Builders of semiconductor process machines need a twin-arm wafer transfer robot that they can bolt into a machine and forget. It takes 300 mm silicon wafers out of cassettes, puts them into process stations, and swaps a finished wafer for a fresh one in a single visit. Before a hand goes in, the robot must find out which slots are filled. A stop or a power cut must neither drop a wafer nor let the arms sink. The robot runs day and night in clean air, and two people carry it to its place.

The machine gives four M8 bolts on a 218 mm square, an 80 mm exhaust duct (EN 1506 spigot) rising 77 mm from the middle of that square, on the side where the cables arrive, vacuum of 53 kPa through 4 mm tube, and a cabinet for the controller with 200 V three-phase and 24 V. The builder sets his stations' heights to suit the robot.

We sell from a catalogue to these builders. We have CNC machining, grinding, sheet metal, welding, printing and clean assembly, and suppliers for castings, forgings, mouldings, extrusions, plating, painting and circuit boards.

| Need | Target or limit |
|---|---|
| Yearly volume | 200 |
| Cassette | 25 slots at 10 mm pitch; wafers 0.775 mm thick; each hand reaches every slot |
| Farthest station, wafer centre to turning axis | 580 mm, for handling and for finding filled slots |
| Payload at each wrist, for customers' own hands | 3 kg |
| Speeds | rise 500 mm/s, turn 270°/s, hand in and out 1.5 m/s |
| Turning range | at least 300° |
| Swing radius, hands drawn in with wafers | at most 340 mm |
| Height when lowered | at most 800 mm |
| Mass | at most 45 kg |
| Repeatability at the wafer | ±0.1 mm |
| Air round the wafers | ISO 14644-1 class 4 |
| Cost to make | at most €14,000 |

The designer's answer:

**1. What the cassette and the payload ask for**

From the first slot to the last is 24 × 10 = 240 mm. If each hand is to reach every slot, the lift also needs the height between the hands and about 8 mm to pick a wafer up.

A customer's hand will be about as long as ours, so I put the 3 kg at the wafer's centre, on top of our own hand. At full reach that is 29.4 N × 0.646 m = 19 N m about a shoulder. Forearm and hand bring it to about 30 N m (estimate).

**2. Arms side by side, wrists at one height**

One arm above the other would put the hands at least two link steps apart, 2 × 43 = 86 mm, and the stroke would grow to 240 + 86 + 8 = 334 mm. I set the shoulders side by side instead, 104 mm apart, which leaves 6 mm between links 98 mm wide. The forks then stand only 35 mm apart. The stroke needed is 283 mm, and I build 300.

The price is an offset bracket. It carries the upper hand out, up and back over the lower one. Its upright passes a wafer's edge at 9 mm. The lower hand passes 10 mm under the upper one's block, and 3.6 mm above the screws in the bracket's foot.

**3. Link length follows from finding the wafers**

A light beam across the back of the lower hand counts the wafers. Sensors in the fork tips would thicken the blades that must enter a 10 mm pitch. The rear beam costs a half turn per cassette, about 1 s with starting and stopping.

With 180 mm links the wafers rest 152 mm from the axis, and the fork reaches 644 mm. Drawn back, the beam reaches 460 mm; the edge of a wafer at 580 mm lies at 430. Links of 165 mm would still reach the station, but the beam would only just touch that edge. Folded, a wafer's edge sweeps a radius of 152 + 150 = 302 mm.

**4. One motor per arm**

Motors at every joint would mean eight servos; the cost limit asks for fewer. Each arm has one 100 W servo at its shoulder. Toothed belts over 42 and 21 teeth turn the elbow at twice the shoulder's rate, backwards, and the wrist at half the elbow's. The fork therefore runs straight through the turning axis.

- Torque given: 0.32 N m × 24/18 × 50 × 0.66 = 14 N m rated, 34 peak.
- Torque needed: 4.8 kg × 0.36² plus about 0.2 for the links is 0.8 kg m². Full speed in 0.3 s takes 13 N m.
- Speed: 3000 rpm gives 270°/s, so the hand moves at 0.36 m × 4.7 rad/s = 1.7 m/s.
- Belt: the peak puts 34 / 2 = 17 N m on the small pulley. I count on 20 from a 13 mm polyurethane belt with carbon cords, which its maker must confirm.

The still pulley sits on a 17 mm post through the reducer. The post must pass the lines through a 10 mm bore, so it is steel, 42CrMo4, which twists a third as far as aluminium. 34 N m gives about 40 MPa in shear. A cone element locks the pulley at any angle, which sets the fork's line without steps.

**5. Stiff, shallow links**

Links are 6061-T6, milled from solid and 34 mm high. The weakest section lies beside the belt's idlers, where a 9 mm floor and two walls 3 mm thick are left. Its section modulus is about 1850 mm³, so 30 N m gives 16 MPa.

Elbows and wrists run in preloaded pairs of 40 × 52 × 7 bearings. The weight alone, about 21 N m at the elbow over 8.5 mm between their centres, is 2.5 kN, against a rating of 4.9. The belt's pull comes on top, so their maker must confirm them. Eccentric idlers tension each belt and trim the fork's heading.

**6. Turning with the lines inside**

An outside cable chain would shed particles, so the turning axis has a hollow 50:1 strain wave unit. Eight lines and an earth lead twist in a 24 mm liner through ±170°.

The 200 W servo gives 0.64 × 32/24 × 50 × 0.66 = 28 N m. With both arms folded about 26 kg turns, at under 0.2 m radius of gyration, so full speed in 0.3 s takes at most 17 N m. With an arm out, the amplifier is held to the rated torque to spare the arm belts.

**7. A lift that fits under 800 mm**

A motor in line below the screw is 166 mm long with its shaft, and would bring the height to about 860 mm. It stands beside the screw instead, inside the frame, and drives it by belt. With a 10 mm lead, 3000 rpm is 500 mm/s. The servo's 1.27 N m gives 680 N; about 32 kg with payload needs 314 N to hold and 53 more to reach speed in 0.3 s.

Two size 15 rails carry the carriage. Both arms out and loaded tilt it with about 60 N m, and the screw's 680 N, 102 mm behind the rails, with up to 69 more. Over 69 mm that is about 940 N per block; the rating is 11.4 kN.

Two flat bands of six lines hang in loops of 56 mm radius, with 380 mm free between clamps.

**8. The drum as a pump**

A drum hides the lift and slides over a fixed cover. It still overlaps by 17 mm at the top of the stroke. A bellows would flex in the clean air and wear. But the sinking drum displaces π × 0.1345² × 0.5 m/s = 102 m³/h. A fan draws that air down and into the exhaust duct. It gives 140 m³/h blowing freely, but here it works against about 250 Pa (estimate); its maker's curve must show 102 m³/h there.

**9. Holding the wafer**

Blade and pad are 3 mm thick, leaving about 3 mm above and below between neighbouring wafers. Two pads, each with 145 mm² inside, together hold 15 N at 53 kPa; a wafer weighs 1.3 N. Latching valves keep the vacuum on through a stop, and a motor brake holds the lift. Dissipative pads drain static charge.

**10. Making 200 a year**

- Links, hands, deck and carriage: mostly milled aluminium, with some laser-cut lids. Casting or forging dies for 200 to 400 pieces a year would not pay, and pockets can be open to one cutter direction per set-up.
- Uprights: a 6063 extrusion, milled only at the ends and the rail seat.
- Covers and drum: 5052 sheet, laser-cut and rolled, so their shapes stay cylindrical.
- Elbow and wrist shafts: 7075, turned, with the belt teeth milled in.
- Line clamps and liner: acetal, which is gentle on moving lines.
- Bought: servos, reducers, rails, screw, bearings, belts, valves, sensors, fan, connectors.

**11. Assembly and service**

1. Build the lift drive on its bracket and bolt it to the foot.
2. Add uprights, rails and carriage, then masts, fan and base board.
3. Fit the turning drive, barrel and top ring; lay the lines.
4. Build the head on the bench: posts, deck, reducers and motors, with belts tensioned. Set it on the barrel with four screws.
5. Mount the arms, tension their belts, set each wrist's heading, close the lids.
6. Mount and level the hands; leak-test.
7. Close covers, box and drum; bolt on the carrying handles.

Covers unscrew from outside. The head comes off whole to change an arm motor, whose plugs are reached through hatches.

**12. Check against the brief**

| Target | Verdict |
|---|---|
| Every slot, both hands | Met: 283 mm needed, 300 built |
| 580 mm station | Met for handling: fork 644. Missed for finding filled slots: they are found out to 600, but not within 10° of the fork's heading at mid-turn, where ±170° leaves no room for the half turn. Before release the carriage's stop post must be made to swing far enough to allow ±180°; its pivot and end stops have to be worked out, and the lines' extra twist has to be tested |
| 3 kg per wrist | To be tested: the drives suffice; belt rating, joint bearings and the reducers' tilting load await their makers. Our own fork takes only a wafer |
| Speeds | Met by motor speed and ratio: 500 mm/s, 270°/s, 1.7 m/s in mid-stroke for 1.5 asked |
| Turning range | Met: 340° for 300° |
| Swing radius | Met: 302 mm of 340 |
| Height | Met: 716 mm of 800 |
| Mass | To be weighed: the pieces add up to about 40 kg (estimate), and the ball screw's own brake will come on top |
| Repeatability | To be tested: ±0.1 mm at 644 mm is ±32 arc seconds at the turning axis, and the drives' lost motion has to be worked out first |
| Air class | To be tested; it depends on the fan |
| Stop and power cut | Missed: if the lift's belt breaks, nothing holds the arms up. The motor's brake and the latching valves are still to be tested. If the machine's vacuum fails too, only friction holds a wafer; whether that is enough has to be worked out |
| Cost | Not costed; parts and hours must be priced against the €14,000. Four servos instead of eight, and no dies but the one for the uprights' extrusion, serve it |
| Day and night | Not shown: the life of belts, bearings, reducers and twisting lines has to be worked out |
| Carried by two | To be tried: a handle each, about 20 kg a person (estimate) |
| Machine's connections | Met: M8 bolts on a 218 mm square, 80 mm duct socket 77 mm from its middle, unions for 4 mm tube |

One weak spot I can't accept: the brake holds the lift through a belt, and if that breaks at a stop, carriage and arms fall on any hand beneath them. Before release the ball screw itself must get a spring-applied brake; its place, weight and price have to be worked out. The model doesn't have either change yet: its stop post still allows only ±170°, and its ball screw has no brake of its own.

Weak spots still open: the handles lie in the arms' sweep and must come off before work. An arm driven with them on would strike them, so they need an interlock, which the model lacks. A new shoulder drive belt needs arms and deck off; buyers have yet to be asked whether they can live with that.

design.py (build123d, millimetres) builds the pieces and their assembly, and ends with product, the parts list, where each made piece names the folder of its shop programs. Its other words: bodies: what moves as one, the first standing still; joins: how the copies of a body hold; joints: a tree, each at 0 in the pose drawn; stops: copies that meet at the end of a range; couples: gears, screws, belts and cables; cables: drawn only; order: each copy with the way it comes from, and how far; show: about six seconds of the product at work; stands: false if it is held, hung or bolted down; mounted: what a wall, door or bench holds; carries: the load of its use; yearly: how many are made in a year; spec: the ratings, loads, sizes and flows of such a product; drives: what moves each axis; tools: tool points with their payload. Part 1 of 5:

FILE: design.py
"""Twin-arm wafer transfer robot: lift, theta and two belt-linked arms with vacuum forks and a rear mapper."""
import math
from functools import cache

from build123d import *


# ---------------------------------------------------------------- standard sizes
PITCH = {2: 0.4, 2.5: 0.45, 3: 0.5, 4: 0.7, 5: 0.8, 6: 1}  # ISO 261 coarse threads
CLEARANCE = {2: 2.4, 2.5: 2.9, 3: 3.4, 4: 4.5, 5: 5.5, 6: 6.6}  # ISO 273 medium
COUNTERBORE = {2.5: 5.2, 3: 6.2, 4: 7.8, 5: 9.5, 6: 11}
CAP_HEAD = {2.5: 4.5, 3: 5.5, 4: 7, 5: 8.5, 6: 10}  # ISO 4762
BUTTON_HEAD = {2.5: (4.7, 1.4), 3: (5.7, 1.65), 4: (7.6, 2.2)}  # ISO 7380
SUNK_HEAD = 2.24  # ISO 10642, times the thread
CAP_KEY = {2.5: 2, 3: 2.5, 4: 3, 5: 4, 6: 5}
SMALL_KEY = {2: 1.3, 2.5: 1.5, 3: 2, 4: 2.5, 5: 3}
DOWEL, SMALL_DOWEL, DOWEL_L, SHORT_DOWEL = 4, 3, 16, 10  # ISO 2338
TIGHT, EASY = -0.02, 0.02  # reamers under and over a dowel
PILOT_PLAY = 0.04  # between a spigot and its bore
NIP = 0.02  # a plate is drawn so far onto the bearing rings that it clamps, and then seats on their shaft
WASHER, THICK_WASHER, END_WASHER = (4.3, 9, 0.8), (4.3, 12, 3), (4.3, 18, 2)  # M4: ISO 7089, to bridge a wide hole, and for a shaft's end
KEYS = {10: (3, 16, 1.8, 1.4), 14: (5, 25, 3, 2.3)}  # DIN 6885 A, by the shaft: width, length, and the keyway's depth in shaft and hub
TOOTHED_T = 0.5
SHEET, PLATE = 1.52, 3.04  # stock gauges
BEND_R = SHEET
CORNER_R = 1.7  # what a 1/8 inch cutter leaves

# 5GT belts and grooves: the tooth fills the groove, so the mesh has no backlash
BELT_PITCH, BELT_W, ARM_BELT_W, BELT_BACK, BELT_LAND = 5, 9, 13, 1.31, 0.57
GROOVE_DEEP, GROOVE_R, GROOVE_FLANK, GROOVE_TIP_R = 1.95, 1.44, 10, 0.51
LIFT_TEETH, LIFT_BELT = (24, 24), 67
THETA_TEETH, THETA_BELT = (32, 24), 56
DRIVE_TEETH, DRIVE_BELT = (24, 18), 47
# The arm belts are polyurethane with carbon cords, good for about 20 N m on the small pulley. A shoulder's peak puts 17 there, and theta's peak 13 with
# 3 kg on each folded arm. In a crash the shoulder pulley's locking element slips at 20, before a tooth jumps, and the home sensor reports it
ARM_TEETH, ARM_BELT = (42, 21), 105

# Hollow strain wave units, size 25 for theta and size 17 for the shoulders
RATIO, SEAT_W = 50, 2.5  # the seat in the output face lies so far outside the input shaft
BIG = dict(od=115, flange=9, pcd=102, m=4, body=90, depth=27.5, out_z=21, length=55.5, bore=29, shaft=35, out_d=76, out_pcd=57, in_d=42, in_pcd=35.5)
SMALL = dict(od=84, flange=7, pcd=74, m=3, body=64, depth=28.5, out_z=20, length=56.5, bore=19, shaft=24, out_d=54, out_pcd=40, in_d=32, in_pcd=25.5)

# AC servos with 60 and 40 mm flanges and plain holes for M4; plugs: how far behind the flange
LIFT_SERVO = dict(frame=60, flange=6.5, length=136, pilot=50, pcd=70, holes=4, shaft=14, reach=30, plugs=(25, 66, 100))
THETA_SERVO = dict(frame=60, flange=6.5, length=80, pilot=50, pcd=70, holes=4, shaft=14, reach=30, plugs=(22, 46))
ARM_SERVO = dict(frame=40, flange=6, length=92, pilot=30, pcd=46, holes=2, shaft=8, reach=25, plugs=(22, 70))
PLUG_W, PLUG_H = 14, 12
FLAT = 0.5  # depth of the flat on an arm motor's shaft; the larger shafts are keyed
KEY_FROM_END, END_THREAD = 1.5, 12
PULLEY_HUB, PULLEY_FACE = 8, 11


# ---------------------------------------------------------------- places
def polar(r, angle, centre=(0, 0)):
    return centre[0] + r * math.cos(math.radians(angle)), centre[1] + r * math.sin(math.radians(angle))


def ring(r, count, start=0, centre=(0, 0)):
    return [polar(r, start + 360 * k / count, centre) for k in range(count)]


def turn(points, angle):
    return [polar(math.hypot(x, y), math.degrees(math.atan2(y, x)) + angle) for x, y in points]


def opposite(points):
    return [*points, *turn(points, 180)]


def grid(xs, ys):
    return [(x, y) for x in xs for y in ys]


def both(size, middle=0):
    return middle - size, middle + size


def across_x(half):
    """An outline from its half above the x axis."""
    return [*half, *[(x, -y, *r) for x, y, *r in reversed(half) if y]]


def across_y(half):
    """An outline from its half right of the y axis."""
    return [*half, *[(-x, y, *r) for x, y, *r in reversed(half) if x]]


def at(x=0, y=0, z=0, angle=0):
    return Location((x, y, z), (0, 0, angle))


def above(points, z):
    """Places on a face that looks up."""
    return [Location((x, y, z)) for x, y in points]


def below(points, z):
    """Places on a face that looks down."""
    return [Location((x, y, z), (180, 0, 0)) for x, y in points]


def facing(points, way):
    """Places on a face that looks the given way."""
    return [Plane(point, z_dir=way).location for point in points]


def radial(r, angles, heights):
    """Places on a cylinder about z."""
    return [Plane((*polar(r, a), z), z_dir=(*polar(1, a), 0)).location for a in angles for z in heights]


def pitch_r(teeth):
    return teeth * BELT_PITCH / (2 * math.pi)


def tip_r(teeth):
    return round(pitch_r(teeth) - BELT_LAND, 2)


def belt_runs(wheels):
    """A belt round wheels (x, y, r), anticlockwise; r is negative where it runs on its back. For each wheel: the heading on, the angle of wrap and the free run to the next."""
    leaves = []
    for (x, y, r), (u, v, s) in zip(wheels, wheels[1:] + wheels[:1]):
        span = math.hypot(u - x, v - y)
        leaves.append((math.atan2(v - y, u - x) - math.asin((s - r) / span), math.sqrt(span**2 - (s - r) ** 2)))
    return [(on, math.copysign((off - on) * math.copysign(1, r) % math.tau, r), run) for (_, _, r), (on, _), (off, run) in zip(wheels, leaves[-1:] + leaves, leaves)]


def taut(wheels_at, teeth, short, long):
    """The setting between short and long at which a belt of so many teeth is taut."""
    for _ in range(40):
        middle = (short + long) / 2
        wheels = wheels_at(middle)
        length = sum(r * wrap + run for (_, _, r), (_, wrap, run) in zip(wheels, belt_runs(wheels)))
        short, long = (middle, long) if length < teeth * BELT_PITCH else (short, middle)
    return middle


def two_wheels(teeth, span):
    return [(0, 0, pitch_r(teeth[0])), (span, 0, pitch_r(teeth[1]))]


# ---------------------------------------------------------------- foot and frame
FOOT_W, FOOT_T, FOOT_CUT = 260, 20, 21
LEVELLERS = grid(both(109), both(109))
FOOT_POCKETS, FOOT_WEB = [((-88, -46), (-30, 26)), ((46, 88), (-30, 26)), ((-90, -46), (56, 116)), ((46, 90), (56, 116)), ((-25, 25), (-30, 72))], 7
LEVELLER_D, LEVELLER_BORE, LEVELLER_L = 14, 9, 34  # M14 x 1, passes an M8 floor bolt
COVER_R, COVER_T, COVER_TOP = 128, 1.21, 492
COVER_ROWS = (48, 170, 305, 440)  # heights of the seam screws
STRIP_ANGLE, COVER_SEAM = 10, 13  # a flush strip lies on each upright between the covers: its edges, and the covers' screws, from its middle
KICK_H, KICK_HALF, KICK_ANGLES = 18, 16, both(57, 270)  # strips along the front cover's lower edge, to each side of the box
SEAM_Y = 11  # the drum's screws, to each side of a seam
SEAM_GAP = 0.5
WINDOW_HALF, WINDOW_TOP = 73, 160  # behind the connector box, open below
FRAME_R = COVER_R - COVER_T
UPRIGHT_TOP, UPRIGHT_HALF = 470, 34
LIP_X, LIP_Y, WEB_X, SEAT_X, SEAT_HALF = 92, 22, 116, 106, 8  # the upright's section
UPRIGHT_SCREWS = grid((99, 116), both(28))
UPRIGHT_DOWELS = grid((107.5,), both(28))  # for the right upright; the left one is lined up by running the carriage
RING_T, RING_FRONT, RING_SIDE, RING_REAR = 9.53, 108, 90, 85
RAIL_Z, RAIL_L, RAIL_W, RAIL_PITCH, RAIL_SINK = 22, 446, 15, 60, 5.3  # size 15 profile rail
RAIL_HOLES = [RAIL_Z + RAIL_L / 2 + RAIL_PITCH * (k - 3.5) for k in range(8)]
BLOCK_H, BLOCK_W, BLOCK_L, BLOCK_PITCH, BLOCK_Z = 28, 34, 61.4, 26, (61, 130)
STROKE, OVERTRAVEL = 300, 2
BUFFER_D, BUFFER_H = 15, 25  # the lower four give 4 to a lift driven into them at full speed, and it has 4 more to fall freely
LOWER_BUFFERS = grid(both(73), both(40))
# the sinking drum displaces 102 m3/h, which the fan draws off through its guard into the machine's exhaust duct, at 5.6 m/s and about 250 Pa
FAN_AT, FAN_W, FAN_T, FAN_BORE, FAN_HUB, FAN_PITCH = (0, -77), 70, 38, 67, 38, 61.5
FAN_HOLES = grid(both(FAN_PITCH / 2), both(FAN_PITCH / 2))
DUCT_D, DUCT_DEEP = 80, 17  # EN 1506 socket: the duct's sealed spigot stands up from the machine's base, and stays in it at any height of the levellers
GUARD_SLOT, GUARD_PITCH, GUARD_SLOTS = 4, 6, 11  # ISO 13857 asks 2 between such a slot and the blades, and there are 4.9
LIFT_SENSOR_X, LIFT_SENSOR_Z = 90, (85, 113, 419)  # bottom, home and top; the outer two switch 1 before the buffers

# lift drive
SCREW_AT, SCREW_D, LEAD, SCREW_Z = (0, 102), 16, 10, 73
JOURNAL_D, JOURNAL_L, SCREW_END_D, SCREW_END_L = 12, 30, 10, 20
THRUST_OD, THRUST_B = 28, 8  # 7001
FLOAT_OD, FLOAT_B = 26, 8  # 6000
SPACER_L, LOCK_NUT_L = 6, 7
LIFT_SPAN = taut(lambda c: two_wheels(LIFT_TEETH, c), LIFT_BELT, 50, 200)
LIFT_MOTOR_AT = (0, SCREW_AT[1] - LIFT_SPAN)
MOUNT_HALF, MOUNT_CHANNEL, MOUNT_UNDER, MOUNT_DECK = 40, 30, 28, 34  # lift bracket, above the foot
MOUNT_SCREWS, MOUNT_DOWELS = grid(both(35), (-30, 40, 100)), [(35, 5), (-35, 70)]
MOTOR_PLATE_T, MOTOR_PLATE_SCREWS = 6, grid(both(35), both(14))
CAP_SCREWS = grid(both(17), both(12))
NUT_D, NUT_L, NUT_FLANGE = 28, 57, 10
NUT_HOLES = [polar(19, a) for a in (0, 45, 135, 180, 225, 315)]
BELT_TAKE_UP = 2  # each motor slides this far either way to tension its belt

# connector box: places are x and height on its face
BOX_HALF, BOX_H, BOX_FACE, BOX_GAP = 75, 145, 156, 0.5
BOX_X, BOX_ROWS = 67, (60, 150)  # the four screws that hold it
BOX_FLOOR, BOX_BRACKET_T, BOX_BRACKET_DEEP, TOE_H, TOE_SCREWS = 28, 9.53, 12, 12, grid(both(BOX_X), (-119.5, -104.5))
EARTH_STUD_AT, FOOT_EARTHS = (0, -141), [(48, -116, 180), (80, -62, -90)]  # in the box's floor; on the foot, with the way that each lead leaves
POWER_AT, POWER_CUT = [(44, 138), (44, 95)], (28, 26)
POWER_KEYS, POWER_KEY = both(6), 2  # a rib in each power socket's mouth lets only its own plug in
ENCODER_AT, ENCODER_CUT, ENCODER_EARS = (38, 41), (38, 24), 26
DA15, DE9 = (33.3, 25.2, 28.8), (25, 16.9, 20.5)  # IEC 60807 D-subs: screw pitch, width of the shell, and of the rear-mount cut-out, which takes the plug's shell too
DSUB_SHELL, DSUB_CUT, DSUB_SLOT = 8.3, 11.4, 3.2
DSUB_PITCH, DSUB_ROWS, DSUB_PIN, DSUB_WALL = 2.74, 2.84, 1, 0.4  # the upright DA-15 has pins and the level one sockets, so their cables can't be exchanged
DA15_AT, DE9_AT = [(-23, 37, 0), (-9, 104, 90)], [(-55.5, 41, 90)]
UNION_AT, UNION_D = [(11, 144), (11, 124)], 12
PORT_AT, PORT_D = [(10, 101), (10, 77)], 8
BOARD_T = 1.6
BASE_BOARD_AT, BASE_BOARD, BASE_STANDOFF, SHORT_STANDOFF = (-37, 105), (70, 100), 20, 8
BASE_BOARD_HOLES = grid(both(BOX_X + BASE_BOARD_AT[0]), [z - BASE_BOARD_AT[1] for z in BOX_ROWS])

# cable masts and clamps
MAST_X, MAST_Y, MAST_H, MAST_W, MAST_FOOT = 56.5, -90, 272, 38, 26
MAST_SCREWS = grid(both(12), (18,))
SADDLE_R, SADDLE_RISE = 13, 13  # the centre of its round lies so far above the clamp
CLAMP_T, CLAMP_W, CLAMP_SCREWS, CLAMP_ON_MAST = 7, 12, both(15.5), MAST_H - 5
LINE_D, LINES, LINE_GRIP = 4, 6, 0.4  # six lines are bonded side by side to a flat band, which the clamps squeeze by a tenth
CARRIAGE_CLAMP_X, CARRIAGE_CLAMP_Z = 48.5, 175
LOOP_L = 380  # each band's free length between its two clamps: a full half circle hangs under the mast's clamp with the lift at the top, and above the lift motor's plate at the bottom

# ---------------------------------------------------------------- carriage and theta
SIDE_T, SIDE_HALF, SIDE_Z = 10, 52, 38
SIDE_X = SEAT_X - BLOCK_H - SIDE_T
RELIEF_DEEP, RELIEF_Y, RELIEF_Z, RELIEF_R = 3, -20, 150, 10  # in front of its rail blocks each side's inner face is set back, so that the cable band rolls past it freely
BACK_Z, BACK_ROWS = 110, (130, 200, 270)
EAR_X, EAR_R = 106, 9  # the back's two ears meet the upper buffers, which hang under the top ring close to the uprights
UPPER_BUFFERS = grid(both(99), (SIDE_HALF + SIDE_T / 2,))
TOP_Z, TOP_T = 294, 20
TOP_SIDE_SCREWS, TOP_BACK_SCREWS = both(40), both(45)
TOP_SCREWS = grid(both(SIDE_X + SIDE_T / 2), TOP_SIDE_SCREWS) + grid(TOP_BACK_SCREWS, (SIDE_HALF + SIDE_T / 2,))
TOP_DOWEL_Y = 20
TOP_DOWELS = grid(both(SIDE_X + SIDE_T / 2), (TOP_DOWEL_Y,))
NUT_BRACKET_T = 24
NUT_Z = UPRIGHT_TOP - BUFFER_H - STROKE - OVERTRAVEL  # top of the nut bracket and of the back's ears
NUT_BRACKET_SCREWS = grid(both(36), both(6, NUT_Z - NUT_BRACKET_T / 2))
FLAG_Y, FLAG_Z, FLAG_H, FLAG_REACH = -40.5, 102, 32, 18.5
FLAG_SCREWS = grid((-28,), both(9, FLAG_Z))
THETA_Z = TOP_Z + TOP_T
THETA_SPAN = taut(lambda c: two_wheels(THETA_TEETH, c), THETA_BELT, 50, 200)
THETA_MOTOR_Z, HANGER_FLOOR = 255, 6
HANGER_GAP, HANGER_HALF = 26, 36  # the belt, 3.75 thick, has 5 between each leg and the pulley's flange
HANGER_SCREWS = grid(both((HANGER_GAP + HANGER_HALF) / 2), both(10))
STOP_R, STOP_D, STOP_L, SLEEVE_D = 65.5, 8, 24, 14  # just past each end of the range, the turret's pin meets a urethane sleeve on the carriage's
STOP_POST_L, STOP_POST_SEAT = 35, 18
SLEEVE_BORE = 7.7  # it is stretched onto its pin
VANE_R, VANE_ANGLE, VANE_D = 77, 140, 3
THETA_LEAD_HOLE = (-61, 27)
THETA_RANGE = 170

# slot sensors
SENSOR_EARS, SENSOR_BASE, SENSOR_H, SENSOR_SLOT = both(9.5), 3, 13, 5
SENSOR_HOLE_X, SENSOR_L = 10.5, 14

# ---------------------------------------------------------------- turret
FLOOR_Z, FLOOR_T, FLOOR_STEP = THETA_Z + BIG["out_z"], 11, 8
SKIRT, SPIGOT = 2.7, 0.9  # the floor's skirt guides it over the reducer's nose, until a spigot enters the bored seat in the output, which is 1 deep
BARREL_R, BARREL_WALL, BARREL_PLAY = 80, 8, 0.2  # the floor's step guides the barrel onto its dowels
BARREL_SCREWS, BARREL_DOWELS, FLOOR_DOWELS = ring(76, 6, 10), ring(76, 2, 160), ring(76, 2, 100)
HATCH_ANGLE, HATCH_W, HATCH_Z = 62, 50, (362, 438)  # a hand's opening in the barrel before each arm motor's plugs
# The head (drive plate, deck and both arm drives) is built and tensioned on the bench, and comes off the barrel whole: two screws go down through
# the deck and its brackets, and two are reached through plugged holes in the deck
DRIVE_SCREWS, ACCESS_D, ACCESS_PITCH, ACCESS_L = ring(76, 2, 143), 10, 1, 8
LINER_OD, LINER_ID, LINER_Z, LINER_FLANGE, LINER_SCREWS = 27, 24, 262, 8, ring(19, 3)
GRIP_D, GRIP_SEAT, GRIP_H, GRIP_SQUEEZE, GRIP_R, GRIP_HOLES = 28, 27, 6, 0.5, 7.5, 8  # its tight seat closes it on the lines, and it takes their twist off the plugs
DRIVE_Z, DRIVE_T, DRIVE_R = 450, 10, 83
DECK_Z, DECK_T = 517, 12
DECK_TOP = DECK_Z + DECK_T
DRUM_R, DRUM_Z, RIM_H, RIM_BEVEL = 136, 175, 9.5, 2
DRUM_TOP = DECK_TOP - RIM_H - SEAM_GAP
DRUM_IN = DRUM_R - SHEET
DRUM_ROWS = (190, 290, 390, 490)
STRAP_HALF, STRAP_ROWS = 17, (505.5, 513)
LUG_X, LUG_H, LUG_SCREWS = 118, 15, grid((125,), both(5))
SHOULDER_Y = 52
SHOULDERS = [(0, -SHOULDER_Y), (0, SHOULDER_Y)]
DRIVE_SPAN = taut(lambda c: two_wheels(DRIVE_TEETH, c), DRIVE_BELT, 55, 200)
ARM_MOTOR_X = math.sqrt(DRIVE_SPAN**2 - SHOULDER_Y**2)
DRIVE_ANGLE = -math.degrees(math.asin(SHOULDER_Y / DRIVE_SPAN))  # from the far shoulder to its motor
SHOULDER_Z = DECK_Z - SMALL["flange"]
STAY_ANGLE, STAY_U, STAY_T = 49, 75, 10  # deck brackets, and the valves outside them
STAY_TOP, STAY_THROUGH, STAY_FOOT, STAY_DOWEL = -53, -14, 6, -4
THROUGH_SCREWS = opposite(turn([(STAY_U, STAY_THROUGH)], STAY_ANGLE))
NUT_STRAP_R, NUT_STRAP_LUG = (17, 22), 5
PILLAR_AT, PILLAR_D = (-46, 31), 14
VALVE_U, VALVE_V, VALVE_SIZE, VALVE_SCREWS = 90, -7, (14, 44, 22), both(12)
ARM_BOARD_ANGLE, ARM_BOARD_U, ARM_BOARD, ARM_BOARD_HOLES = 139, 104, (36, 60), grid((6,), both(24))
CABLE_HOLE_AT, CABLE_HOLE_D = (-43, 48), 13
DECK_BOND, DECK_EARTH = (-88, 10, 40), (-80, -6, 60)  # under the deck, with the way that each lead leaves

# transport handles: x runs outward, y along the rim
HANDLE_ANGLES = (225, 45)
HANDLE_PLATE_X, HANDLE_PLATE_HALF, HANDLE_PLATE_T = (111, 158), 60, 6.35
HANDLE_FOOT, HANDLE_L, HANDLE_D, HANDLE_H, HANDLE_BEND = (147, -50), 100, 8, 24, 10
# The near handle runs along the rim. The far one runs out beside the folded upper arm, 59 clear of it, over a finger opening in its plate
HANDLE_WAYS, FINGER_ROOM, OUTRIGGER_W = (90, 15), 32, 22
HANDLE_FEET = [[HANDLE_FOOT, polar(HANDLE_L, way, HANDLE_FOOT)] for way in HANDLE_WAYS]
HANDLE_BOLTS = [grid((126,), both(10)), grid((126,), (-28, -8))]
FERRULE_D, FERRULE_H = 12, 4

# ---------------------------------------------------------------- arms: heights count from a link's underside
LINK, LINK_R, LINK_H, LINK_STEP = 180, 49, 34, 43
ARM_Z, FOLD = 538, 60  # the upper arms' underside; their heading
ARM_RANGE = (-50, 90)
ARM_STOP_R, ARM_STOP_ANGLE, ARM_STOP_L, ARM_SLEEVE_L, ARM_OVERRUN = 47.5, -45, 20, 8, 3  # a sleeved pin under each upper arm, and two pins in the deck
HUB_D, HUB_GAP, HUB_SPIGOT, HUB_SPIGOT_H, HUB_SCREWS = 80, 1.5, 32, 3.5, ring(32, 6, 30)
POST_D, POST_BORE, POST_FOOT, POST_FLANGE, POST_FLANGE_T = 17, 10, 18, 36, 4
POST_SCREWS, POST_DOWEL = ring(13.5, 6), polar(13.5, 30)
LOCK_OD, LOCK_L, LOCK_Z, LOCK_SCREWS = 21, 6.3, 11, ring(15, 6)  # a cone locking element, which holds about 40 N m
PRESSURE_D, PRESSURE_T, PRESSURE_NOSE = 38, 6, 2.5
POST_BEARING_OD, POST_BEARING_B, POST_BEARING_Z = 26, 5, -3.5  # 6803
ROOM_R, BAY_HALF, TUNNEL_R = 39.5, 46, 38.5  # the pockets
ROOM_END, TUNNEL_START, TUNNEL_TOP, ROOT_FLOOR = 118, 104, 26, 9
TEETH_Z, TEETH_TOP = 10.5, 24.5  # as deep as the grooves' cutter reaches
FLANGE_T, FLANGE_SEAT, FLANGE_SEAT_L, FLANGE_TIGHT, SMALL_FLANGE_R = 1, 25, 4, 0.06, 18.5  # the belts' flanges
WRIST_SEAT, WRIST_SEAT_L, FLANGE_SCREWS = 50, 2, ring(19, 3, 60)
COVER_HALF, COVER_START = 47, 98  # the plate under each link
UNDER_SCREWS = [(LINK + 42.5, 0), *grid((115, LINK), both(42.5))]
LID_R, LID_T, LID_H, LID_END, CROWN_R, CROWN_END = 48.5, 3, 7, 124, 39, 111
LID_SCREWS = [(-43.5, 0), *grid((15, 100), both(43.5))]
HOUSING_D, HOUSING_FLANGE, HOUSING_TOP, HOUSING_SCREWS = 60, 78, 41.5, ring(34.5, 6, 30)
JOINT_D, JOINT_OD, JOINT_B, JOINT_Z, JOINT_GAP = 40, 52, 7, 26, 1.5  # 71808 bearings, back to back
JOINT_LIP, JOINT_SHOULDER, JOINT_BORE, JOINT_PILOT = 49, 43.5, 22, 2.5
JOINT_SCREWS, JOINT_DOWEL, SPACER_DOWEL, DOWEL_SEAT = ring(16, 6), polar(16, 30), polar(16, 210), 6
# the elbow post is screwed and dowelled at its foot; above its pulley it runs in a 6803, in a steady that lies on a ledge in the forearm
ELBOW_POST_D, ELBOW_POST_Z = 21, 4.5
ELBOW_POST_SCREWS, ELBOW_POST_DOWELS = [[polar(7.75, side * a) for a in angles for side in (1, -1)] for angles in ((35, 125), (80,))]
STEADY_Z, STEADY_T, LEDGE_R, STEADY_END = 25, 4.76, 30, 71
STEADY_SCREWS, STEADY_DOWELS = [(-34.5, 0), *grid((12,), both(34.5))], grid((0,), both(34.5))
# In the links the vacuum tube, the mapper's cable and the bond wire lie side by side as a band. Two clamps in each link hold it off the belt, and a grip
# holds it in the elbow post's top. From there it lies on edge on the steady, in a clock spring 390 long that takes the elbow's whole turn by bending
TUBE_D, BAND_W, BAND_GRIP, LINE_WAY_TOP = 3, 7.5, 0.3, 10.5
LINE_CLAMP, LINE_CLAMP_SCREWS, PEDESTAL_TOP = (8, 21, 5), grid((0,), both(6.5)), 32
PEDESTAL_X, STEADY_CLAMP_X, LOW_CLAMP_X = 58, 66, 135
LINE_GRIP_D, LINE_GRIP_H, LINE_GRIP_STEM, SPIRAL_ROOM = 19, 7, 6.5, 35
# each strand of an arm belt has an idler on an eccentric: turned together they let off or take up 1.7 of belt, and against each other they set the fork's heading
IDLER_X, IDLER_Z, IDLER_D, IDLER_BORE, IDLER_W, THROW = 82, 9.5, 32, 15, 16, 2.5
DISC_R, LOBE_R, DISC_SCREWS = 35, 38.5, ring(25, 3, 60)
HOME_X, HOME_Z = 33.6, 18.5  # the shoulder's slot sensor


def arm_wheels(teeth, idler_y):
    root, tip = two_wheels(teeth, LINK)
    right, left = [(IDLER_X, y, -IDLER_D / 2 - BELT_BACK) for y in both(idler_y)]
    return [root, right, tip, left]


IDLER_Y = [taut(lambda y: arm_wheels(teeth, y), ARM_BELT, 35, 20) for teeth in (ARM_TEETH, ARM_TEETH[::-1])]

# ---------------------------------------------------------------- hands
WRIST_X, WRIST_Z = 2 * LINK * math.cos(math.radians(FOLD)), ARM_Z + 2 * LINK_STEP
HAND_HALF, HAND_FLOOR, SOLE_FLOOR = 29, 6, 7
OFFSET, OFFSET_CUT = 130, 6  # the bracket reaches this far out from its wrist
SOLE_H, RISER_H, RISER_T, BRIDGE_H, BRIDGE_LID_T = 17, 40, 23, 19, 2.28
RISER_Y, RISER_BORE = RISER_T / 2 - OFFSET, 14
BUSH_BORE, BUSH_D, BUSH_L, BUSH_FLANGE = 8, 10, 5.5, 15  # it guards the tube where it turns into the bridge
RISER_SCREWS, RISER_DOWELS = grid(both(20), (RISER_Y,)), grid(both(11.5), (RISER_Y,))
SOLE_LID_HALF, SOLE_LID_END, SOLE_LID_SCREWS = 26.5, -106, grid(both(23.5), (0, -92))
BRIDGE_LID_SCREWS = grid(both(22), (-101.5, -32))
BRIDGE_Z = WRIST_Z + SOLE_H + RISER_H
UPPER_Z, FORK_PITCH = 682, 35
LOWER_Z = UPPER_Z - FORK_PITCH
WRIST_HALF, WRIST_H, WRIST_ROOM, HOOD_H = 57, 19, 20, 15
TONGUE_T, TONGUE_SCREWS = 7, grid(both(13.5), (-49, -37))
HOOD_SCREWS, LOWER_LID_SCREWS = grid(both(25.5), both(53.5)), grid(both(24.5), both(52))
NOSE_X, NOSE_HALF, NOSE_H, NOSE_ROOM, GUSSET = -76, 35, 16.5, 21, 11
NOSE_FRONT, NOSE_RIB = NOSE_X + SEAM_GAP, 5
CAP_T, CAP_NOTCH, CAP_NOTCH_DEEP, NOSE_CAP_SCREWS = 8.5, 15, 2, grid((-46,), both(31))
HAND_BONDS = [(-12, 42, -90), (-12, -42, 90)]  # in the upper and the lower block, with the way that each wire leaves
HOLDER_X, HOLDER_Z = WRIST_X + NOSE_X, 1  # its back; its underside above the wrist block's
HOLDER_L, HOLDER_HALF, HOLDER_H, HOLDER_STEP, HOLDER_TOP = 57, 37, 17, 20, 24
PRONG_L, PRONG_T, PRONG_GAP, PRONG_SCREWS = 44, 6, 7, grid((7, 37), both(14))
JACK_D, JACK_PITCH, JACK_L, JACK_KEY = 8, 1, 5, 4.5  # hollow jacks level the fork by up to half a degree; each prong's screws pass through them, so their preload bends nothing
SEAT_Z, FITTING_Z, PASSAGE_Z, PLUG_X = 7.5, 11, 3.6, -10
NECK_END, NECK_HALF, NECK_X = 75.5, 25, 25  # fork sizes count from the root plate's arc
FORK_HALF, FORK_T, FORK_TIP, FORK_CORNER, THROAT_X, THROAT_R = 75, 2.5, -172, -6, -135, 63
WAFER_R, WAFER_GAP = 150, 2  # SEMI M1 300 mm wafer
ROOT_T, ROOT_SCREWS = 1.9, [*grid((-6.5,), both(65.5)), *grid((6,), (-40.5, -15, 15, 40.5))]
FORK_CLAMP_T, FORK_SCREWS = 4.76, grid((61.5,), both(15))
PORT_X, BRANCH_X, TINE_Y, CHANNEL_END = 70.5, 3, 69, -164
CHANNEL_W, CHANNEL_DEEP, FOIL_W, FOIL_T = 3, 1.2, 7, 0.38
PAD_X, PAD_L, PAD_W, PAD_T, PAD_LIP = -153.5, 35, 10, 0.5, 2.5
AMPLIFIER_AT, AMPLIFIER_SIZE, AMPLIFIER_SCREWS = (7, -27), (22, 40, 9), grid((0,), both(14))
STALK_L, STALK_HALF, STALK_H, STALK_SCREWS, STALK_TAPS = 24, 25, 16.5, grid(both(19), (9,)), grid(both(8), (4.5,))  # mapper mount
STALK_LID_SCREWS = grid((18,), both(12.5))
FIBRE_HOLE, FIBRE_SLEEVE, FIBRE_Z = 7, 8, 12.5
MAPPER_L, MAPPER_HALF, MAPPER_H, MAPPER_R, MAPPER_DROP, MAPPER_LID_H = 37, 85, 11, 22, 1, 10
HORN_L, HORN_Y, HEAD_X, HEAD_Y = 54, 71, 43, 78.5
MAPPER_SCREWS = [*grid((6,), both(35.5)), *grid((32.5,), both(70))]

UP = (Align.CENTER, Align.CENTER, Align.MIN)
DOWN = (Align.CENTER, Align.CENTER, Align.MAX)


# ---------------------------------------------------------------- features
def outline(corners):
    """A sketch through corners (x, y), or (x, y, radius) where they are rounded."""
    bends = []
    for before, (x, y, *radius), after in zip([corners[-1], *corners], corners, [*corners[1:], corners[0]]):
        corner, r = Vector(x, y), sum(radius)
        back, on = [(Vector(*p[:2]) - corner).normalized() for p in (before, after)]
        half = math.radians(back.get_angle(on)) / 2
        middle = corner + (back + on).normalized() * r * (1 / math.sin(half) - 1) if r else corner
        bends.append((corner + back * r / math.tan(half), middle, corner + on * r / math.tan(half)))
    with BuildSketch() as sketch:
        with BuildLine():
            for (start, middle, end), following in zip(bends, bends[1:] + bends[:1]):
                if (end - start).length > 1e-6:
                    ThreePointArc(start, middle, end)
                if (following[0] - end).length > 1e-6:
                    Line(end, following[0])
        make_face()
    return sketch.sketch


def rectangle(xs, ys, r=0):
    return [(xs[0], ys[0], r), (xs[1], ys[0], r), (xs[1], ys[1], r), (xs[0], ys[1], r)]


def pad(corners, low, high, mode=Mode.ADD):
    extrude(Pos(0, 0, low) * outline(corners), high - low, dir=(0, 0, 1), mode=mode)


def pocket(corners, low, high):
    pad(corners, low, high, Mode.SUBTRACT)


def bevelled(section):
    """A half section (r, z), with its corners (r, z, chamfer) cut off."""
    points = []
    for before, (r, z, *cut), after in zip([section[-1], *section], section, [*section[1:], section[0]]):
        points += [tuple(Vector(r, z) + (Vector(*p[:2]) - Vector(r, z)).normalized() * cut[0])[:2] for p in (before, after)] if cut else [(r, z)]
    return points


def turned(section, mode=Mode.ADD):
    revolve(Plane.XZ * outline(bevelled(section)), Axis.Z, mode=mode)


def drilled(places, d, depth):
    with Locations(*places):
        Cylinder(d / 2, depth, align=DOWN, mode=Mode.SUBTRACT)


def bored(places, d, depth, lead=0.5):
    """A seat with a lead-in."""
    drilled(places, d, depth)
    with Locations(*places):
        Cone(d / 2, d / 2 + lead, lead, align=DOWN, mode=Mode.SUBTRACT)


def tapped(places, m, depth):
    """A blind thread; the tap drill runs on under it."""
    drilled(places, m, depth)
    drilled(places, m - PITCH[m], depth + 2 * PITCH[m])


def cleared(places, m, depth):
    drilled(places, CLEARANCE[m], depth)


def counterbored(places, m, sink, depth):
    cleared(places, m, depth)
    drilled(places, COUNTERBORE[m], sink)


def countersunk(places, m, depth):
    cleared(places, m, depth)
    with Locations(*places):
        Cone(m / 2, SUNK_HEAD * m / 2, (SUNK_HEAD - 1) * m / 2, align=DOWN, mode=Mode.SUBTRACT)


def slotted(points, width, travel, angle, low, high):
    with BuildSketch(Plane.XY.offset(low)) as slots:
        with Locations(*points):
            SlotCenterToCenter(2 * travel, width, rotation=angle)
    extrude(slots.sketch, high - low, mode=Mode.SUBTRACT)


def groove(teeth):
    """Half a groove about the +x axis: its bottom, the two ends of its flank, and the middle and the end of its tip's round."""
    tip, across = tip_r(teeth), 90 + GROOVE_FLANK
    root = (tip - GROOVE_DEEP + GROOVE_R, 0)
    aside = GROOVE_R + GROOVE_TIP_R - root[0] * math.sin(math.radians(GROOVE_FLANK))
    angle = GROOVE_FLANK + math.degrees(math.asin(aside / (tip - GROOVE_TIP_R)))
    centre = polar(tip - GROOVE_TIP_R, angle)
    return [(tip - GROOVE_DEEP, 0), polar(GROOVE_R, across, root), *[polar(GROOVE_TIP_R, a, centre) for a in (across - 180, (across - 180 + angle) / 2, angle)]]


def toothed(teeth, low, high, start=0):
    """The grooves of a 5GT pulley."""
    bottom, *side = groove(teeth)
    other = [(x, -y) for x, y in side]
    with BuildSketch(mode=Mode.PRIVATE) as gap:
        with BuildLine():
            ThreePointArc(side[0], bottom, other[0])
            for flank in (side, other):
                Line(*flank[:2])
                ThreePointArc(*flank[1:])
            Polyline(side[-1], (side[-1][0] + 1, side[-1][1]), (other[-1][0] + 1, other[-1][1]), other[-1])
        make_face()
    with BuildSketch(Plane.XY.offset(low)) as grooves:
        with PolarLocations(0, teeth, start):
            add(gap.sketch)
    extrude(grooves.sketch, high - low, mode=Mode.SUBTRACT)


def shell(outer, thickness, low, high, start, end):
    """Rolled sheet from one angle to another."""
    revolve(Rot(0, 0, start) * (Plane.XZ * outline(rectangle((outer - thickness, outer), (low, high)))), Axis.Z, end - start)


def arc(length, r):
    return math.degrees(length / r)


def motor_holes(servo, centre=(0, 0)):
    return ring(servo["pcd"] / 2, servo["holes"], 45, centre)


# ---------------------------------------------------------------- frame
def make_foot():
    half = FOOT_W / 2
    with BuildPart() as foot:
        pad(across_x([(half, half - FOOT_CUT), (half - FOOT_CUT, half), (FOOT_CUT - half, half), (-half, half - FOOT_CUT)]), 0, FOOT_T)
        for xs, ys in FOOT_POCKETS:
            pocket(rectangle(xs, ys, 9), 0, FOOT_T - FOOT_WEB)
        drilled(above(LEVELLERS, FOOT_T), LEVELLER_D, FOOT_T)
        drilled(above([FAN_AT], FOOT_T), FAN_BORE, FOOT_T)  # exhaust
        bored(below([FAN_AT], 0), DUCT_D, DUCT_DEEP, 1)
        drilled(above([SCREW_AT], FOOT_T), 44, 7)  # a new lift belt passes under the pulley here
        drilled(above(UPRIGHT_DOWELS + MOUNT_DOWELS, FOOT_T), DOWEL + TIGHT, DOWEL_L / 2)
        tapped(above([(x + FAN_AT[0], y + FAN_AT[1]) for x, y in FAN_HOLES], FOOT_T), 4, 12)
        tapped(above([(x + u, y + MAST_Y) for u in both(MAST_X) for x, y in MAST_SCREWS] + LOWER_BUFFERS + TOE_SCREWS + [earth[:2] for earth in FOOT_EARTHS], FOOT_T), 4, 12)
        counterbored(below(opposite(UPRIGHT_SCREWS), 0), 6, 7, FOOT_T)
        counterbored(below(MOUNT_SCREWS, 0), 5, 6, FOOT_T)
    return foot.part


def make_fan_guard():  # between the fan and the foot
    with BuildPart() as guard:
        pad(rectangle(both(FAN_W / 2), both(FAN_W / 2), 2), 0, SHEET)
        for y in [GUARD_PITCH * (k - GUARD_SLOTS // 2) for k in range(GUARD_SLOTS)]:
            slotted([(0, y)], GUARD_SLOT, math.floor(math.sqrt(((FAN_BORE - GUARD_SLOT) / 2) ** 2 - y**2)), 0, 0, SHEET)
        cleared(above(FAN_HOLES, SHEET), 4, SHEET)
    return guard.part


UPRIGHT_SECTION = across_x([(FRAME_R + 1, UPRIGHT_HALF), (LIP_X, UPRIGHT_HALF, 1), (LIP_X, LIP_Y, 1), (WEB_X, LIP_Y, 3), (WEB_X, SEAT_HALF, 3), (SEAT_X, SEAT_HALF)])
COVER_COLUMNS = (-COVER_SEAM, 0, COVER_SEAM)


def make_upright():
    length = UPRIGHT_TOP - FOOT_T
    with BuildPart() as upright:
        pad(UPRIGHT_SECTION, 0, length)
        Cylinder(FRAME_R, length, align=UP, mode=Mode.INTERSECT)
        tapped(facing([(SEAT_X, 0, z - FOOT_T) for z in RAIL_HOLES], (-1, 0, 0)), 4, 12)
        tapped(below(UPRIGHT_SCREWS, 0) + above(UPRIGHT_SCREWS, length), 6, 14)
        for place, play in zip(UPRIGHT_DOWELS, (EASY, 0.2)):  # the first dowel locates, the second only clocks
            drilled(below([place], 0), DOWEL + play, DOWEL_L / 2 + 1)
        tapped(radial(FRAME_R, COVER_COLUMNS, [z - FOOT_T for z in COVER_ROWS]), 3, 6)
        tapped(facing([(LIFT_SENSOR_X + SENSOR_HOLE_X, UPRIGHT_HALF, z + ear - FOOT_T) for z in LIFT_SENSOR_Z for ear in SENSOR_EARS], (0, 1, 0)), 3, 6.5)
    return upright.part


def make_top_ring():
    with BuildPart() as top_ring:
        Cylinder(FRAME_R - 0.2, RING_T, align=UP)
        pocket(across_y([(42, -RING_FRONT, 15), (RING_SIDE, -56, 15), (RING_SIDE, 70, 10), (70, RING_REAR, 10)]), 0, RING_T)  # the carriage rises through it
        bored(above([SCREW_AT], RING_T), FLOAT_OD, RING_T)
        cleared(above(opposite(UPRIGHT_SCREWS), RING_T), 6, RING_T)
        drilled(above(UPPER_BUFFERS, RING_T), 4, RING_T)
    return top_ring.part


def make_lift_bracket():
    top, rear = SCREW_Z - FOOT_T, SCREW_AT[1] + 20
    with BuildPart() as bracket:
        pad(across_y([(MOUNT_HALF, -40, 4), (MOUNT_HALF, rear - 12), (24, rear)]), 0, MOUNT_DECK)
        pad(rectangle(both(24), (rear - 40, rear), 0), MOUNT_DECK, top)  # the bearing tower
        pocket(rectangle(both(MOUNT_CHANNEL), (-41, rear + 1)), 0, MOUNT_UNDER)  # the belt runs under the deck
        bored(above([SCREW_AT], top), THRUST_OD, 2 * THRUST_B)
        drilled(above([SCREW_AT], top), THRUST_OD - 4, top)
        tapped(above([(x, y + SCREW_AT[1]) for x, y in CAP_SCREWS], top), 4, 9)
        pocket(rectangle(both(24), both(30), 12), 0, MOUNT_DECK)  # the motor lifts out with its pulley
        tapped(above([(x, y + LIFT_MOTOR_AT[1]) for x, y in MOTOR_PLATE_SCREWS], MOUNT_DECK), 4, 9)
        tapped(below(MOUNT_SCREWS, 0), 5, 13)
        drilled(below(MOUNT_DOWELS, 0), DOWEL + EASY, DOWEL_L / 2 + 1)
    return bracket.part


def make_lift_motor_plate():  # it slides to tension the belt
    with BuildPart() as plate:
        pad(rectangle(both(MOUNT_HALF + 1), both(31), 4), 0, MOTOR_PLATE_T)
        bored(above([(0, 0)], MOTOR_PLATE_T), LIFT_SERVO["pilot"] + PILOT_PLAY, MOTOR_PLATE_T)
        drilled(above(motor_holes(LIFT_SERVO), MOTOR_PLATE_T), 4, MOTOR_PLATE_T)
        slotted(MOTOR_PLATE_SCREWS, CLEARANCE[4], BELT_TAKE_UP, 90, 0, MOTOR_PLATE_T)
    return plate.part


def make_bearing_cap():
    with BuildPart() as cap:
        pad(rectangle(both(24), both(19), 4), 0, PLATE)
        drilled(above([(0, 0)], PLATE), THRUST_OD - 4, PLATE)
        cleared(above(CAP_SCREWS, PLATE), 4, PLATE)
    return cap.part


SCREW_SPACER = [(6.05, 0, 0.3), (8.25, 0, 0.3), (8.25, SPACER_L, 0.3), (6.05, SPACER_L, 0.3)]


def make_screw_spacer():
    with BuildPart() as spacer:
        turned(SCREW_SPACER)
    return spacer.part


COVER_ENDS = both(90 - STRIP_ANGLE - arc(SEAM_GAP, COVER_R), 90)


def make_cover_strip():
    with BuildPart() as strip:
        shell(COVER_R, COVER_T, 0, COVER_TOP - FOOT_T, *both(STRIP_ANGLE))
        cleared(radial(COVER_R + 1, (0,), [z - FOOT_T for z in COVER_ROWS]), 3, 4)
    return strip.part


def make_kick_strip():  # bonded to the cover, whose free edge it stiffens
    with BuildPart() as strip:
        shell(COVER_R + COVER_T, COVER_T, 0, KICK_H, *both(KICK_HALF))
    return strip.part


def make_rear_cover():
    with BuildPart() as cover:
        shell(COVER_R, COVER_T, 0, COVER_TOP - FOOT_T, *COVER_ENDS)
        cleared(radial(COVER_R + 1, (COVER_SEAM, 180 - COVER_SEAM), [z - FOOT_T for z in COVER_ROWS]), 3, 4)
    return cover.part


WINDOW_ANGLE = math.degrees(math.asin(WINDOW_HALF / COVER_R))


def make_front_cover():
    window = Plane.XZ * outline(rectangle(both(3, COVER_R), (-1, WINDOW_TOP - FOOT_T)))
    with BuildPart() as cover:
        add(make_rear_cover())
        revolve(Rot(0, 0, 90 - WINDOW_ANGLE) * window, Axis.Z, 2 * WINDOW_ANGLE, mode=Mode.SUBTRACT)
    return cover.part


def dsub_screws(pitch, places):
    return [polar(reach, angle, (x, z)) for x, z, angle in places for reach in both(pitch / 2)]


JACK_SCREWS = dsub_screws(DA15[0], DA15_AT) + dsub_screws(DE9[0], DE9_AT)
ENCODER_SCREWS = grid(both(ENCODER_EARS, ENCODER_AT[0]), ENCODER_AT[1:])
BOARD_SCREWS = [(x + BASE_BOARD_AT[0], z + BASE_BOARD_AT[1]) for x, z in BASE_BOARD_HOLES]
BOX_SCREWS, STANDOFF_SCREWS = grid(both(BOX_X), BOX_ROWS), BOARD_SCREWS[2:]
STUD_HOLE = 4
BOX_ARC = COVER_R + BOX_GAP
BOX_DEEP = BOX_FACE - math.sqrt(BOX_ARC**2 - BOX_HALF**2) - 1.5

def panel_cuts():
    """The openings in the box's face, seen from outside, about the middle of that face."""
    with BuildSketch() as cuts:
        with Locations((0, -FOOT_T - BOX_H / 2)):
            with Locations(*POWER_AT):
                RectangleRounded(*POWER_CUT, 0.5)
            with Locations(ENCODER_AT):
                RectangleRounded(*ENCODER_CUT, 0.5)
            for (pitch, _, wide), places in ((DA15, DA15_AT), (DE9, DE9_AT)):
                with Locations(*[at(x, z, 0, angle) for x, z, angle in places]):
                    RectangleRounded(wide, DSUB_CUT, 2)
                    SlotCenterToCenter(pitch, DSUB_SLOT)  # the jack posts' holes run into it
            for d, places in ((UNION_D + 0.3, UNION_AT), (PORT_D + 0.3, PORT_AT), (CLEARANCE[3], ENCODER_SCREWS + BOX_SCREWS + STANDOFF_SCREWS)):
                with Locations(*places):
                    Circle(d / 2)
    return cuts.sketch


def make_connector_box():
    """The face lies on z = 0 and looks up; y is up on the robot."""
    def channel(half):
        return across_y([(half, 0, BEND_R + SHEET), (half, -BOX_DEEP), (half - SHEET, -BOX_DEEP), (half - SHEET, -SHEET, BEND_R)])

    with BuildPart() as box:
        extrude(Plane.XZ * outline(channel(BOX_HALF)), BOX_H / 2 - BEND_R - SHEET, both=True)
        extrude(Plane.YZ * outline(channel(BOX_H / 2)), BOX_HALF - BEND_R - SHEET, both=True)
        with Locations(Location((0, BOX_H / 2, -BOX_FACE), (90, 0, 0))):  # the top follows the inner cover
            Cylinder(BOX_ARC, 2 * SHEET + 1, mode=Mode.SUBTRACT)
        pocket(rectangle(both(BOX_HALF), both(SHEET + 0.5, -BOX_H / 2)), -BOX_FACE, -BOX_FLOOR)  # the floor just laps the foot
        extrude(panel_cuts(), -SHEET, mode=Mode.SUBTRACT)
        drilled(facing([(EARTH_STUD_AT[0], -BOX_H / 2, -BOX_FACE - EARTH_STUD_AT[1])], (0, -1, 0)), STUD_HOLE, SHEET)
    return box.part


BOX_INSIDE = SHEET - BOX_FACE


def make_box_bracket():  # x runs back from the inside of the box's face, and y up from the foot
    top, heel, toe = BOX_ROWS[1] + 6 - FOOT_T, BOX_FLOOR - SHEET + 0.5, TOE_SCREWS[1][1] + 6 - BOX_INSIDE
    with BuildPart() as bracket:
        pad([(4.5, 3, 2), (heel, 3), (heel, 0), (toe, 0), (toe, TOE_H, 2), (heel + 1, TOE_H, 4), (BOX_BRACKET_DEEP, 34, 4), (BOX_BRACKET_DEEP, top, 2), (0, top, 2), (0, 33), (4.5, 28, 2)], 0, BOX_BRACKET_T)
        drilled(facing([(0, z - FOOT_T, BOX_BRACKET_T / 2) for z in BOX_ROWS], (-1, 0, 0)), 3, BOX_BRACKET_DEEP)
        cleared(facing([(y - BOX_INSIDE, TOE_H, BOX_BRACKET_T / 2) for _, y in TOE_SCREWS[:2]], (0, 1, 0)), 4, TOE_H)
    return bracket.part


def make_cable_mast():
    with BuildPart() as mast:
        extrude(Plane.YZ * outline([(0, 0, 2 * PLATE), (MAST_FOOT, 0), (MAST_FOOT, PLATE), (PLATE, PLATE, PLATE), (PLATE, MAST_H), (0, MAST_H)]), MAST_W / 2, both=True)
        cleared(above(MAST_SCREWS, PLATE), 4, PLATE)
        drilled(facing([(x, 0, CLAMP_ON_MAST) for x in CLAMP_SCREWS], (0, -1, 0)), 3, PLATE)
    return mast.part


LINE_X = [LINE_D * (k - (LINES - 1) / 2) for k in range(LINES)]
SADDLE_T = 2 * SADDLE_R - PLATE


def make_cable_saddle():  # the band lies over it; x runs back from the mast's front, and y up from the clamp
    back, top, neck = 2 * SADDLE_R, SADDLE_RISE + SADDLE_R, MAST_H - CLAMP_ON_MAST + 2
    with BuildPart() as saddle:
        pad([(PLATE, -CLAMP_W / 2), (back, -CLAMP_W / 2), (back, top, SADDLE_R), (0, top, SADDLE_R), (0, SADDLE_RISE), (PLATE, neck, 7)], *both(MAST_W / 2))
        cleared(facing([(back, 0, z) for z in CLAMP_SCREWS], (1, 0, 0)), 3, SADDLE_T)
    return saddle.part


def make_cable_clamp():
    with BuildPart() as clamp:
        Box(MAST_W, CLAMP_W, CLAMP_T, align=UP)
        Box(LINES * LINE_D, CLAMP_W, LINE_D - LINE_GRIP, align=UP, mode=Mode.SUBTRACT)
        cleared(above(grid(CLAMP_SCREWS, (0,)), CLAMP_T), 3, CLAMP_T)
    return clamp.part


# ---------------------------------------------------------------- carriage and theta
BLOCK_SCREWS = [(y, z) for middle in BLOCK_Z for y, z in grid(both(BLOCK_PITCH / 2), both(BLOCK_PITCH / 2, middle))]
BLOCK_SINK = 4.4


def make_right_carriage_side():  # x runs to the rear, y up, and the inner face lies on z = 0
    high, step = TOP_Z - SIDE_Z, FOOT_T + BUFFER_H + OVERTRAVEL - SIDE_Z
    with BuildPart() as side:
        pad(across_y([(26, 0), (26, step, 5), (SIDE_HALF, step), (SIDE_HALF, high)]), 0, SIDE_T)
        pocket(rectangle(both(32), (122, high - 22), 10), 0, SIDE_T)
        pocket(rectangle((-SIDE_HALF - RELIEF_R, RELIEF_Y), (-RELIEF_R, RELIEF_Z - SIDE_Z), RELIEF_R), 0, RELIEF_DEEP)
        counterbored(below([(y, z - SIDE_Z) for y, z in BLOCK_SCREWS], 0), 4, BLOCK_SINK, SIDE_T)
        tapped(facing([(SIDE_HALF, z - SIDE_Z, SIDE_T / 2) for z in BACK_ROWS], (1, 0, 0)), 5, 12)
        tapped(facing([(y, high, SIDE_T / 2) for y in TOP_SIDE_SCREWS], (0, 1, 0)), 5, 13)
        drilled(facing([(TOP_DOWEL_Y, high, SIDE_T / 2)], (0, 1, 0)), DOWEL + TIGHT, DOWEL_L / 2 + 2)
    return side.part


def make_left_carriage_side():
    with BuildPart() as side:
        add(mirror(make_right_carriage_side(), Plane.XY, mode=Mode.PRIVATE))
        drilled(above([(y, z - SIDE_Z) for y, z in FLAG_SCREWS], 0), 3, SIDE_T)
    return side.part


def make_carriage_back():  # y runs up, and the rear face lies on z = 0
    half, high, ear = SIDE_X + SIDE_T, TOP_Z - BACK_Z, NUT_Z - BACK_Z
    with BuildPart() as back:
        pad(across_y([(EAR_X, 0), (EAR_X, ear), (half, ear, EAR_R), (half, high)]), 0, SIDE_T)
        pocket(rectangle(both(54), (82, high - 24), 10), 0, SIDE_T)
        cleared(above(grid(both(SIDE_X + SIDE_T / 2), [z - BACK_Z for z in BACK_ROWS]), SIDE_T), 5, SIDE_T)
        counterbored(above([(x, z - BACK_Z) for x, z in NUT_BRACKET_SCREWS], SIDE_T), 5, 5.4, SIDE_T)
        drilled(above([(x + u, CARRIAGE_CLAMP_Z - BACK_Z) for u in both(CARRIAGE_CLAMP_X) for x in CLAMP_SCREWS], SIDE_T), 3, SIDE_T)
        tapped(facing([(x, high, SIDE_T / 2) for x in TOP_BACK_SCREWS], (0, 1, 0)), 5, 13)
    return back.part


def make_nut_bracket():  # about the ball screw, hanging from z = 0
    front = SIDE_HALF + SIDE_T - SCREW_AT[1]
    with BuildPart() as bracket:
        pad(across_y([(44, front), (44, 8), (22, 21)]), -NUT_BRACKET_T, 0)
        bored(above([(0, 0)], 0), NUT_D + 0.5, NUT_BRACKET_T)
        tapped(above(NUT_HOLES, 0), 5, 12)
        tapped(facing([(x, front, z - NUT_Z) for x, z in NUT_BRACKET_SCREWS], (0, -1, 0)), 5, 13)
    return bracket.part


FLAG_BASE = 19  # the leg that is screwed on, from the vane's middle


def make_lift_flag():  # the base lies on z = 0, the vane about x = 0
    t = SHEET / 2
    with BuildPart() as flag:
        extrude(Plane.XZ * outline([(-t, 0, BEND_R + SHEET), (FLAG_BASE, 0), (FLAG_BASE, SHEET), (t, SHEET, BEND_R), (t, FLAG_REACH), (-t, FLAG_REACH)]), FLAG_H / 2, both=True)
        cleared(above([(y - FLAG_Y, z - FLAG_Z) for y, z in FLAG_SCREWS], SHEET), 3, SHEET)
    return flag.part


THETA_MOTOR_AT = (0, -THETA_SPAN)
THETA_SENSOR_SCREWS = [polar(VANE_R + ear, VANE_ANGLE) for ear in SENSOR_EARS]
TOP_SINK = 11
NOTCH_Y, NOTCH_R = -48, 9  # with the lift down, the masts' saddles stand in a notch to each side of the theta motor's hanger


def make_carriage_top():
    half = SIDE_X + SIDE_T + 4
    with BuildPart() as top:
        pad(across_y([(HANGER_HALF, -100, 6), (HANGER_HALF, NOTCH_Y, NOTCH_R), (half, NOTCH_Y, 6), (half, SIDE_HALF + SIDE_T + 4, 6)]), 0, TOP_T)
        bored(above([(0, 0)], TOP_T), BIG["body"], TOP_T)
        tapped(above(ring(BIG["pcd"] / 2, 12), TOP_T), 4, 13)
        counterbored(above(TOP_SCREWS, TOP_T), 5, TOP_SINK, TOP_T)
        cleared(above([(x, y - THETA_SPAN) for x, y in HANGER_SCREWS], TOP_T), 5, TOP_T)
        drilled(above(TOP_DOWELS, TOP_T), DOWEL + EASY, TOP_T)
        drilled(above([(STOP_R, 0)], TOP_T), STOP_D + TIGHT, TOP_T)
        tapped(above(THETA_SENSOR_SCREWS, TOP_T), 3, 6.5)
        drilled(above([THETA_LEAD_HOLE], TOP_T), 12, TOP_T)
    return top.part


def make_theta_motor_hanger():
    high = TOP_Z - THETA_MOTOR_Z
    with BuildPart() as hanger:
        pad(rectangle(both(HANGER_HALF), both(32), 4), 0, HANGER_FLOOR)
        for legs in ((-HANGER_HALF, -HANGER_GAP), (HANGER_GAP, HANGER_HALF)):
            pad(rectangle(legs, both(16)), HANGER_FLOOR, high)
        tapped(above(HANGER_SCREWS, high), 5, 13)
        slotted([(0, 0)], THETA_SERVO["pilot"] + 0.2, BELT_TAKE_UP, 90, 0, 3.5)
        drilled(above([(0, 0)], HANGER_FLOOR), 46, HANGER_FLOOR)
        slotted(motor_holes(THETA_SERVO), CLEARANCE[4], BELT_TAKE_UP, 90, 0, HANGER_FLOOR)
    return hanger.part


def input_pulley_section(unit, teeth, length):
    """A pulley that hangs from a reducer's input end at z = 0."""
    tip, bore, pilot = tip_r(teeth), unit["bore"] / 2, unit["in_d"] / 2
    return [(bore, -length, 0.3), (tip, -length, 0.3), (tip, -INPUT_RIM), (round(tip) + 3, -INPUT_RIM), (round(tip) + 3, 2, 0.3), (pilot, 2, 0.3), (pilot, 0), (bore, 0)]


INPUT_PULLEY_L, INPUT_RIM = 12, 0.5
THETA_PULLEY = input_pulley_section(BIG, THETA_TEETH[0], INPUT_PULLEY_L)
DRIVE_PULLEY = input_pulley_section(SMALL, DRIVE_TEETH[0], INPUT_PULLEY_L)


def input_pulley(section, unit, teeth):
    with BuildPart() as pulley:
        turned(section)
        toothed(teeth, -INPUT_PULLEY_L, -INPUT_RIM)
        cleared(above(ring(unit["in_pcd"] / 2, 6), 0), 3, INPUT_PULLEY_L)
    return pulley.part


def make_theta_pulley():
    return input_pulley(THETA_PULLEY, BIG, THETA_TEETH[0])


def make_drive_pulley():
    return input_pulley(DRIVE_PULLEY, SMALL, DRIVE_TEETH[0])


# ---------------------------------------------------------------- turret
BARREL_IN = BARREL_R - BARREL_WALL
BARREL_H = DRIVE_Z - FLOOR_Z - FLOOR_STEP
FLOOR_PILOT, HUB_PILOT = [unit["shaft"] / 2 + SEAT_W - PILOT_PLAY / 2 for unit in (BIG, SMALL)]
FLOOR_GUIDE = BIG["body"] / 2 + 0.4
TURRET_FLOOR = [(LINER_OD / 2, 2), (18.2, 2), (18.2, -SPIGOT), (FLOOR_PILOT, -SPIGOT, 0.2), (FLOOR_PILOT, 0), (FLOOR_GUIDE, 0), (FLOOR_GUIDE, -SKIRT, 0.5), (BARREL_R, -SKIRT, 0.5),
                (BARREL_R, FLOOR_STEP), (BARREL_IN - BARREL_PLAY / 2, FLOOR_STEP), (BARREL_IN - BARREL_PLAY / 2, FLOOR_T, 0.5), (LINER_OD / 2, FLOOR_T, 0.5)]
BARREL = [(BARREL_IN, 0, 0.5), (BARREL_R, 0, 0.5), (BARREL_R, BARREL_H, 0.5), (BARREL_IN, BARREL_H, 0.5)]
BARREL_WINDOWS, BARREL_WINDOW_D = radial(BARREL_R, [a for a in range(0, 360, 45) if a % 180 != 90], (34, 73)), 24
BARREL_TURN, HATCH = HATCH_ANGLE - 90, rectangle(both(HATCH_W / 2), [z - FLOOR_Z - FLOOR_STEP for z in HATCH_Z], 12)
LINER_L = FLOOR_Z + FLOOR_T - LINER_Z
LINER_RIM = 23
LINER = [(LINER_ID / 2, -LINER_L, 0.5), (LINER_OD / 2 - 0.05, -LINER_L, 0.3), (LINER_OD / 2 - 0.05, 0), (LINER_RIM, 0), (LINER_RIM, LINER_FLANGE, 0.5), (GRIP_SEAT / 2, LINER_FLANGE, 0.8), (GRIP_SEAT / 2, LINER_FLANGE - GRIP_H), (LINER_ID / 2, LINER_FLANGE - GRIP_H)]
PIN_SEAT = 5  # the vane, into the floor
